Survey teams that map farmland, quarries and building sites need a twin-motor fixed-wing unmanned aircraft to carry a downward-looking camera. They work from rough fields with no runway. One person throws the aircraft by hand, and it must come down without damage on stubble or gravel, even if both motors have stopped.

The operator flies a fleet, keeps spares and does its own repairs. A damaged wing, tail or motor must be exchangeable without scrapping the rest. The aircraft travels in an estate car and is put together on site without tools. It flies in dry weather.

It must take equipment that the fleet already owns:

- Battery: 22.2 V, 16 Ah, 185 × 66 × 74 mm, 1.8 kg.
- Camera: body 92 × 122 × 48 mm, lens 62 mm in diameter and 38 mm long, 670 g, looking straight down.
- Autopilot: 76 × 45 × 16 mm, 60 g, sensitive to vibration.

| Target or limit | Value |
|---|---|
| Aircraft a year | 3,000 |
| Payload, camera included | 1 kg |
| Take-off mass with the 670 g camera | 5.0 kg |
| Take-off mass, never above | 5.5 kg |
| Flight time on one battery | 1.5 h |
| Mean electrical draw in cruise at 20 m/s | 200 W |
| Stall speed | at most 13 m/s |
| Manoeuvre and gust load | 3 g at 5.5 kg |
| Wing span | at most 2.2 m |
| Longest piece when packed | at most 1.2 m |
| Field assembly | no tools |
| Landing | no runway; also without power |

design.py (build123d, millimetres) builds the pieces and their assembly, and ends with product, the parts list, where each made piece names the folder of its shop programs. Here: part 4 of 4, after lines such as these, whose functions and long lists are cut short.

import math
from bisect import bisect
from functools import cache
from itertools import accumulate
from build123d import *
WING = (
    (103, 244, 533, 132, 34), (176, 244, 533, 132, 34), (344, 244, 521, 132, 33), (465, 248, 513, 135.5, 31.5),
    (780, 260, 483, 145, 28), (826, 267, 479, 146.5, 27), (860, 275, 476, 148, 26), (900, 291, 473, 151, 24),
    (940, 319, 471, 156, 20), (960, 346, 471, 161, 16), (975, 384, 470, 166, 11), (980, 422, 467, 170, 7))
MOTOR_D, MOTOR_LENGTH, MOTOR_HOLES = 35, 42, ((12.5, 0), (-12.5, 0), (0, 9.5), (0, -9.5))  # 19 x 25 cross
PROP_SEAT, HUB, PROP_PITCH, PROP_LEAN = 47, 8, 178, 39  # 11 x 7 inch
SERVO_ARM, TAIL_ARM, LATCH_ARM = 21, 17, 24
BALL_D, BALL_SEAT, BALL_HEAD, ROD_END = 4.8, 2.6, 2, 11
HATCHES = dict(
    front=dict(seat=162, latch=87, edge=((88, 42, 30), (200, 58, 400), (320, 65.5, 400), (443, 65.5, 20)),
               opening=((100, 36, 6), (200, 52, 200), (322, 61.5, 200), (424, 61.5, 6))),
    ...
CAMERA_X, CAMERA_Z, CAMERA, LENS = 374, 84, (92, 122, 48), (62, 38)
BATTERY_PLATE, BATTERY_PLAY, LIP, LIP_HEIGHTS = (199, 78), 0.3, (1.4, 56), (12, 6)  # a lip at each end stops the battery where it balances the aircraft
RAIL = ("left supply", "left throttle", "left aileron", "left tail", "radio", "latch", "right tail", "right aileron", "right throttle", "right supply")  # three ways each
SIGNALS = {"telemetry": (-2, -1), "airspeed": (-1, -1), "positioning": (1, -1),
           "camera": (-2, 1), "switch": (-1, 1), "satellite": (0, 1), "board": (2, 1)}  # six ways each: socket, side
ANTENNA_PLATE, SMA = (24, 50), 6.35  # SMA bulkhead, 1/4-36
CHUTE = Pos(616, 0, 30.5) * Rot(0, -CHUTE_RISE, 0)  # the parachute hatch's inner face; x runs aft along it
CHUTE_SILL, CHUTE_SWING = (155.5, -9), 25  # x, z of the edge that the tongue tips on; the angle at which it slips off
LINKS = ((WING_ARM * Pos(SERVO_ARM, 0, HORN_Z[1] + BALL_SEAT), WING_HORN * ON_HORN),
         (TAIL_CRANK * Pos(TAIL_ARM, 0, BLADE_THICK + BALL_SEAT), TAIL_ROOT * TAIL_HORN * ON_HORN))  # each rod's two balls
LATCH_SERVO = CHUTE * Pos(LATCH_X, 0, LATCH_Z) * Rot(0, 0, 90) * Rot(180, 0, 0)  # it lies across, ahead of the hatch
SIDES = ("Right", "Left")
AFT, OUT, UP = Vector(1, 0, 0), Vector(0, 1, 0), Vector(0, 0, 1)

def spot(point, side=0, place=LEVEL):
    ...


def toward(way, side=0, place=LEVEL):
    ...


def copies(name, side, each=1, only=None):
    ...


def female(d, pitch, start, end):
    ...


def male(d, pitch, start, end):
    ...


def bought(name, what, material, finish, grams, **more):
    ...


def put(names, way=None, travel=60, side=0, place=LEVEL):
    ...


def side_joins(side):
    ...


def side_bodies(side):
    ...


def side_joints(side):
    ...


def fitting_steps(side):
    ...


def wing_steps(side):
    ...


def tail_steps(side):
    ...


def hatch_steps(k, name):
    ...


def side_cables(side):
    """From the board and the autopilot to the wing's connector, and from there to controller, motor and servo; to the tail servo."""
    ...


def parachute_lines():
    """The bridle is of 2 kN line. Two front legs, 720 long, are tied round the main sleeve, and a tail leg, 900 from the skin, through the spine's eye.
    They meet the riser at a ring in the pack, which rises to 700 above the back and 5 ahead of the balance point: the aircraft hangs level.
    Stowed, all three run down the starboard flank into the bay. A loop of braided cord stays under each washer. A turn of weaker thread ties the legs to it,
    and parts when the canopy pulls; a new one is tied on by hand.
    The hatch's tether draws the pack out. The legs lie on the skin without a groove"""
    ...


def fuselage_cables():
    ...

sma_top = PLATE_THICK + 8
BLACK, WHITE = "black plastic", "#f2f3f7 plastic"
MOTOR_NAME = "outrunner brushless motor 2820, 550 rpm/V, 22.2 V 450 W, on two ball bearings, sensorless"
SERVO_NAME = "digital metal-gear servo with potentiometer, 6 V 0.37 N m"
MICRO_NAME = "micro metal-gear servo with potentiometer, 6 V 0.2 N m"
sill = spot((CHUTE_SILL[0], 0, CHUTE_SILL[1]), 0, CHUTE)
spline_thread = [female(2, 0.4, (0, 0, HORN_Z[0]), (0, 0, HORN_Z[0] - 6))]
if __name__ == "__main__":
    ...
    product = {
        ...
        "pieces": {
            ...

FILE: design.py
            **bought("Motor stator", MOTOR_NAME, "steel", "blackened steel", 80, threads=[female(3, 0.5, (x, y, 0), (x, y, 6)) for x, y in MOTOR_HOLES]),
            **bought("Motor rotor", MOTOR_NAME, "steel", "black paint", 63, threads=[male(6, 1, (0, 0, PROP_SEAT + HUB + 7), (0, 0, PROP_SEAT + 4))]),
            **bought("Cross mount", "cross mount for 35 mm outrunners", "aluminium", "black paint", 7),
            **bought("Tee nut", "pronged tee nut M3", "steel", "zinc steel", 0.6, threads=[female(3, 0.5, (0, 0, 3.8), (0, 0, -0.8))]),
            **bought("Spinner nut", "spinner nut M6 with nylon lock insert", "aluminium", "aluminium", 3, threads=[female(6, 1, (0, 0, 0), (0, 0, 8))]),
            **bought("Right propeller", "propeller 11 x 7 inch, left-hand", "PA6-GF30", BLACK, 20),
            **bought("Left propeller", "propeller 11 x 7 inch, right-hand", "PA6-GF30", BLACK, 20),
            **bought("Speed controller", "brushless speed controller 6S 40 A", "plastic", "dark grey plastic", 39),
            **bought("Phase bullets", "bullet connector pair 3.5, 50 A, sleeved", "brass", BLACK, 1.2),
            **bought("Power bullets", "bullet connector pair 3.5, 50 A, sleeved; male to the controller on plus, female on minus", "brass", "red plastic", 1.2),

            **bought("Throttle connector", "three-pole servo connector pair, 2.54 pitch", "plastic", BLACK, 0.8),
            **bought("Aileron servo case", SERVO_NAME + ", wing lead", "plastic", BLACK, 21),
            **bought("Aileron servo output", SERVO_NAME + ", wing lead", "brass", "brass", 1.2, threads=spline_thread),
            **bought("Tail servo case", SERVO_NAME + ", tail lead", "plastic", BLACK, 21),
            **bought("Tail servo output", SERVO_NAME + ", tail lead", "brass", "brass", 1.2, threads=spline_thread),
            **bought("Latch servo case", MICRO_NAME, "plastic", BLACK, 11),
            **bought("Latch servo output", MICRO_NAME, "brass", "brass", 1.2, threads=spline_thread),
            **bought("Servo arm", f"splined servo arm {SERVO_ARM}", "PA6", "white plastic", 0.6),
            **bought("Servo pad", "self-adhesive foam pad 16 x 26 x 1.5", "foam", "black foam", 0.1),
            **bought("Servo connector", "three-pole servo connector pair, 2.54 pitch", "plastic", BLACK, 0.8),
            **bought("Servo disc", "splined servo disc 17", "PA6", "white plastic", 0.7),
            **bought("Latch arm", f"splined servo arm {LATCH_ARM}", "PA6", "white plastic", 0.6),
            "Spline screw": {"bought": "ISO7045 M2x5, thread lock"}, "Latch arm screw": {"bought": "ISO7045 M2x5, thread lock"},
            **bought("Ball", "ball link M2", "brass", "brass", 0.3),
            **bought("Ball socket", "ball link M2", "PA6", BLACK, 0.3, threads=[female(2, 0.4, (ROD_END + 8, 0, 0), (ROD_END - 2, 0, 0))]),
            **bought("Wing socket", "D-sub 7W2 socket connector, 40 A power contacts", "steel", "zinc steel", 11),
            **bought("Wing plug", "D-sub 7W2 plug connector, 40 A power contacts", "steel", "zinc steel", 10),
            **bought("Push latch", "push-push latch in a nylon case", "PA6", BLACK, 1.5),
            **bought("Battery", "lithium polymer battery 6S 22.2 V 16 Ah 25C", "plastic", "#1565d8 plastic", 1800),
            **bought("Battery strap", "hook-and-loop strap 20 x 330", "fabric", "black fabric", 5),
            **bought("Camera strap", "hook-and-loop strap 20 x 300", "fabric", "black fabric", 4.5),
            **bought("Battery plug", "XT90-S anti-spark plug 90 A", "PA6", "yellow plastic", 8),
            **bought("Battery socket", "XT90 socket 90 A", "PA6", "yellow plastic", 7),
            **bought("Main fuse", "slow bolt-down fuse 100 A 32 V, with lugs and screws, sleeved", "plastic", BLACK, 20),
            **bought("Feed plug", "XT60 plug 60 A", "PA6", "yellow plastic", 3.4),
            **bought("Feed socket", "XT60 socket 60 A", "PA6", "yellow plastic", 3.4),
            **bought("Camera", "mirrorless survey camera with 35 mm lens", "plastic", BLACK, 670),
            **bought("Board spacer", "nylon spacer 5 x 2.7 x 4", "PA6", "white plastic", 0.1),
            **bought("Damper", "vibration damping ball", "silicone", "black rubber", 1),
            **bought("Autopilot", "autopilot with gyros, accelerometers and barometer, 5 V 2.5 W", "plastic", BLACK, 60),
            **bought("Rail plug", "keyed three-way crimp plug, 2.54 pitch, 3 A", "plastic", BLACK, 0.3),
            **bought("Signal plug", "keyed six-way crimp plug, 1.25 pitch, 1 A", "plastic", "white plastic", 0.2),
            **bought("Satellite receiver", "satellite receiver with compass, 5 V 0.5 W", "plastic", BLACK, 45),
            **bought("Servo regulator", "switching regulator 6S to 5 V 10 A, with two output leads", "aluminium", "dark grey paint", 57),
            **bought("Positioning receiver", "differential positioning receiver, 5 V 1 W", "plastic", "dark grey plastic", 22),
            **bought("Airspeed sensor", "airspeed sensor 1 psi, I2C, 5 V", "plastic", "dark grey plastic", 5),
            **bought("Safety switch", "autopilot safety switch", "plastic", "red plastic", 3),
            **bought("Telemetry radio", "telemetry radio 5 V 3 W", "aluminium", "dark grey paint", 30),
            **bought("Radio receiver", "radio control receiver 5 V", "plastic", "dark grey plastic", 10),
            **bought("Pitot tube", "pitot tube 4 x 36 with 2.4 hose nipple", "aluminium", "aluminium", 1),
            **bought("Antenna jack", "SMA bulkhead jack connector", "brass", "brass", 3, threads=[male(SMA, 0.706, (0, 0, sma_top), (0, 0, 0))]),
            **bought("Antenna nut", "SMA nut 1/4-36", "brass", "brass", 0.5, threads=[female(SMA, 0.706, (0, 0, 0), (0, 0, 2))]),
            **bought("Whip antenna", "telemetry whip antenna, SMA", "plastic", BLACK, 20, threads=[female(SMA, 0.706, (0, 0, 4), (0, 0, sma_top))]),
            **bought("Helix antenna", "helical satellite antenna, SMA", "plastic", BLACK, 19, threads=[female(SMA, 0.706, (0, 0, 4), (0, 0, sma_top))]),
            **bought("Parachute", "packed parachute for 6 kg, with riser and three-leg bridle", "fabric", "orange fabric", 200),
            **bought("Anchor washer", "plain washer 2.2 x 7", "steel", "zinc steel", 0.2),
        },
        "bodies": {"frame": [], **side_bodies(0), **side_bodies(1), "latch arm": ["Latch servo output-1", "Latch arm-1", "Latch arm screw-1"],
                   "parachute hatch": ["Parachute hatch-1", "Hatch tongue-1", "Wear plate-1"]},
        "joins": [*side_joins(0), *side_joins(1),
                  *([*pair, "glue"] for pair in (
                      ("Right fuselage half-1", "Left fuselage half-1"), ("Hatch plate-1", "Front hatch-1"),
                      ("Strike pin-1", "Front hatch-1"), ("Strike pin-2", "Rear hatch-1"), ("Strike pin-3", "Tail hatch-1"),
                      ("Hatch tongue-1", "Parachute hatch-1"), ("Wear plate-1", "Parachute hatch-1"),
                      ("Latch servo nut-1", "Latch seat-1"), ("Latch servo nut-2", "Latch seat-1"),
                      # These, both radios, the speed controllers, the feed sockets and the servo connectors stick on foam tape and peel off again
                      ("Battery socket-1", "Side plate-1"), ("Main fuse-1", "Camera cradle-1"), ("Autopilot-1", "Damper plate-1"), ("Satellite receiver-1", "Autopilot-1"), ("Servo regulator-1", "Deck leg-1"),
                      ("Positioning receiver-1", "Deck leg-2"), ("Airspeed sensor-1", "Deck-1"), ("Safety switch-1", "Deck-1"))),
                  *([f"Strike pin-{k}", f"Push latch-{k}", "snap"] for k in (1, 2, 3)),
                  *([f"Damper-{k}", plate, "snap"] for k in (1, 2, 3, 4) for plate in ("Deck-1", "Damper plate-1")),
                  *([f"Battery strap-{k}", held, "tie"] for k in (1, 2) for held in ("Battery-1", "Battery plate-1")),
                  *(["Camera strap-1", held, "tie"] for held in ("Camera-1", "Camera cradle-1")),
                  # Plugs and camera are pushed in and pulled out by hand: sprung contacts and foam ribs grip them
                  *([plug, "Autopilot-1", "press"] for plug in (*copies("Rail plug", 0, len(RAIL)), *copies("Signal plug", 0, len(SIGNALS)))),
                  ["Battery plug-1", "Battery socket-1", "press"], ["Camera-1", "Camera cradle-1", "press"]],
        "joints": [*side_joints(0), *side_joints(1),
                   {"name": "parachute latch", "type": "hinge", "on": "frame", "moves": "latch arm", "at": spot((0, 0, 0), 0, LATCH_SERVO),
                    "axis": toward(UP, 0, LATCH_SERVO), "range": [0, 90]},
                   {"name": "parachute hatch", "type": "hinge", "on": "frame", "moves": "parachute hatch", "at": sill,
                    "axis": toward(-OUT), "range": [0, CHUTE_SWING], "after": {"parachute latch": 90}, "lifted": True, "holds_by": ["Latch arm-1", "Wear plate-1"],
                    "lifts_off": True}],  # it has no pin: its tongue lies on the sill behind. Let go, its front edge drops into the airstream, which tears it away
        "stops": [{"joint": "parachute hatch", "at": 0, "between": ["Parachute hatch-1", "Right fuselage half-1"]}],
        "loops": [{"between": [f"{hand.lower()} {link}", f"{hand.lower()} {surface}"], "type": "ball", "at": spot((0, 0, 0), side, balls[1]), "axis": toward(UP, side, balls[1])}
                  for side, hand in enumerate(SIDES) for link, surface, balls in (("aileron rod", "aileron", LINKS[0]), ("tail rod", "ruddervator", LINKS[1]))],
        # The servos' figures are those on the 5 V rail.
        "drives": [*({"joint": f"{hand.lower()} propeller", "by": [*copies("Motor stator", side), *copies("Motor rotor", side)], "rated": 0.3, "peak": 0.6, "speed": 60000}
                     for side, hand in enumerate(SIDES)),
                   *({"joint": f"{hand.lower()} {surface} servo", "by": [*copies(f"{servo} servo case", side), *copies(f"{servo} servo output", side)],
                      "rated": 0.31, "peak": 0.32, "speed": 400}
                     for side, hand in enumerate(SIDES) for surface, servo in (("aileron", "Aileron"), ("ruddervator", "Tail"))),
                   {"joint": "parachute latch", "by": ["Latch servo case-1", "Latch servo output-1"], "rated": 0.16, "peak": 0.17, "speed": 500}],
        "tools": [{"on": "Camera cradle-1", "at": spot((CAMERA_X, 0, CAMERA_Z)), "payload_kg": 1}],
        "balances": True,
        # Rails. 22.2 V, 70 A peak: battery, anti-spark plug (the only hard disconnect), 100 A main fuse, 12 AWG to the distribution board and its shunts.
        #   From there, for each wing: a 40 A fuse, 16 AWG, an XT60 pair, contacts A1 (minus) and A2 (plus) of the wing connector, two bullets, the 40 A controller,
        #   three bullets, the motor. Full throttle takes 28 to 35 A a motor, for the five seconds of the launch; the autopilot reads the shunts and then
        #   holds both to their rated 18 A. The board's leads are soldered in on the bench, and each ends in a plug.
        #   The pack has no protection circuit: the controllers cut off at low voltage, the autopilot warns of it, and it is charged outside.
        # 5 V 10 A: the servo regulator, fed through a 5 A fuse, by two 20 AWG leads to both ends of the autopilot's servo rail (6 A with all servos stalled).
        #   Seven outputs, each with a three-way plug of its own: two throttles (wing contacts 1 and 2), two ailerons (3 to 5), two tail servos and the latch.
        #   The radio receiver takes the rail's input. Each servo reads its own potentiometer.
        # 5 V 3 A: the board's converter, behind a 3 A fuse, with the current and voltage signals in one six-core lead to the autopilot's power port. Its other
        #   six-way ports feed the satellite and positioning receivers, telemetry radio and airspeed sensor, and trip the camera. The safety switch blocks both throttles.
        "cables": [*side_cables(0), *side_cables(1), *fuselage_cables(), *parachute_lines()],
        "order": [
            put("Right fuselage half-1"),
            {"group": "spar frame", "steps": [put("Cross brace-1"), put("Side plate-1", OUT, 15), put("Side plate-2", -OUT, 15), put("Main sleeve-1", OUT, 200)]},
            put("@spar frame", -OUT, 120),
            *(step for k in (1, 2) for step in (
                {"group": f"antenna mount {k}", "steps": [put(f"Antenna plate-{k}"), put(f"Antenna jack-{k}", -UP, 20), put(f"Antenna nut-{k}", UP, 15)]},
                put(f"@antenna mount {k}", -OUT, 60))),
            {"group": "latch seat", "steps": [put("Latch seat-1"), put(copies("Latch servo nut", 0, 2), UP, 20, 0, LATCH_SERVO)]},
            put("@latch seat", -OUT, 70), put("Bay liner-1", -OUT, 80),
            put(["Rear sleeve-1", "Tail spine-1", "Camera cradle-1", "Battery plate-1", "Pitot tube-1", *copies("Push latch", 0, 3)], -OUT, 120),
            {"group": "left half", "steps": [put("Left fuselage half-1"), put("Bay liner-2", OUT, 80)]},
            put("@left half", -OUT, 130),  # the pitot hose and the leads to the tail are laid first
            put(["Latch servo case-1", "Latch servo output-1"], -UP, 170, 0, LATCH_SERVO), put(copies("Latch servo screw", 0, 2), -UP, 170, 0, LATCH_SERVO),
            put("Telemetry radio-1", UP, 160), {"put": ["Radio receiver-1"], "path": [toward((-16, 0, 0)), toward((0, 0, 60))]},
            *fitting_steps(0), *fitting_steps(1), put(["Front pad-1", "Rear pad-1"], -UP, 80),
            {"group": "avionics rack", "steps": [
                put("Board tray-1"), put(copies("Board spacer", 0, 4), UP, 10), put("Distribution board-1", UP, 20),
                put(copies("Board screw", 0, 4), UP, 20), put(copies("Board nut", 0, 4), -UP, 10),
                put("Deck leg-1", OUT, 15), put("Deck leg-2", -OUT, 15), put("Deck-1", UP, 15), put(copies("Damper", 0, 4), UP, 20),
                put("Damper plate-1", UP, 20), put("Autopilot-1", UP, 20), put("Satellite receiver-1", UP, 20),
                put("Servo regulator-1", OUT, 20), put("Positioning receiver-1", -OUT, 20), put(["Airspeed sensor-1", "Safety switch-1"], UP, 20)]},
            put("@avionics rack", UP, 160), put(copies("Deck screw", 0, 4), UP, 90), put(["Whip antenna-1", "Helix antenna-1"], UP, 40),
            # The board's power leads are passed forward, and their sockets stuck down through the front hatch
            {"put": ["Battery socket-1"], "path": [toward((0, -25, 0)), toward((-45, 0, 0)), toward((0, 0, 90))]},
            {"put": ["Main fuse-1"], "path": [toward((0, 0, 2)), toward((0, -25, 0)), toward((0, 0, 90))]},
            *({"put": copies(name, 0, 2), "path": [toward((0, 0, rise)), toward((-50, 0, 0)), toward((0, 0, 90))]} for name, rise in (("Feed socket", 32), ("Feed plug", 22))),
            {"put": copies("Rail plug", 0, len(RAIL)), "path": [toward((4, 0, 0)), toward((0, 0, 20)), toward((-5, 0, 8)), toward((0, 0, 50))]},
            *({"put": [f"Signal plug-{k + 1}"], "path": [toward((0, 12 * way, 0)), toward((0, 0, 70))]} for k, (_, way) in enumerate(SIGNALS.values())),
            put("Parachute-1", -UP, 150),
            {"group": "parachute hatch", "steps": [put("Parachute hatch-1"), put("Hatch tongue-1", UP, 30, 0, CHUTE), put("Wear plate-1", UP, 20, 0, CHUTE)]},
            {"put": ["@parachute hatch"], "turn": {"at": sill, "axis": toward(-OUT), "angle": CHUTE_SWING},
             "path": [toward((-11, 0, -5), 0, CHUTE), toward((0, 0, -60))]},
            # After the first time the arm stays on, and is only swung aside to shut the hatch
            put("Latch arm-1", UP, 30, 0, LATCH_SERVO), put("Latch arm screw-1", UP, 30, 0, LATCH_SERVO),
            put(["Main joiner-1", "Rear joiner-1"], OUT, 480),
            *wing_steps(0), *wing_steps(1), *tail_steps(0), *tail_steps(1),
            {"put": ["Battery-1"], "path": [toward((0, 0, LIP_HEIGHTS[1] + 0.5)), toward((50, 0, 0)), toward((0, 0, 160))]}, {"put": copies("Battery strap", 0, 2), "in_place": "threaded"},
            put("Camera-1", UP, 160), {"put": ["Camera strap-1"], "in_place": "threaded"},
            {"put": ["Battery plug-1"], "path": [toward((-14, 0, 0)), toward((0, -25, 0)), toward((0, 0, 90))]},
            *(step for k, name in enumerate(HATCHES) for step in hatch_steps(k, name))],
        "show": [{"move": {"right propeller": 720, "left propeller": 720}, "seconds": 1, "steady": True},
                 {"move": {"right propeller": 1800, "left propeller": 1800, "right aileron servo": -22, "left aileron servo": 30}, "seconds": 1, "steady": True},
                 {"move": {"right propeller": 2880, "left propeller": 2880, "right aileron servo": 30, "left aileron servo": -22,
                           "right ruddervator servo": -32, "left ruddervator servo": -32}, "seconds": 1, "steady": True},
                 {"move": {"right propeller": 3960, "left propeller": 3960, "right aileron servo": 0, "left aileron servo": 0,
                           "right ruddervator servo": 22, "left ruddervator servo": -22}, "seconds": 1, "steady": True},
                 {"move": {"right propeller": 4320, "left propeller": 4320, "right ruddervator servo": 0, "left ruddervator servo": 0, "parachute latch": 90}, "seconds": 1},
                 {"move": {"parachute hatch": CHUTE_SWING}, "seconds": 1}],
        "spec": {"size": [2 * WING[-1][0], None, None], "grams": 5000, "volts": 22.2, "watts": 200, "run_hours": 1.5, "use": "aircraft, outdoor"},
    }
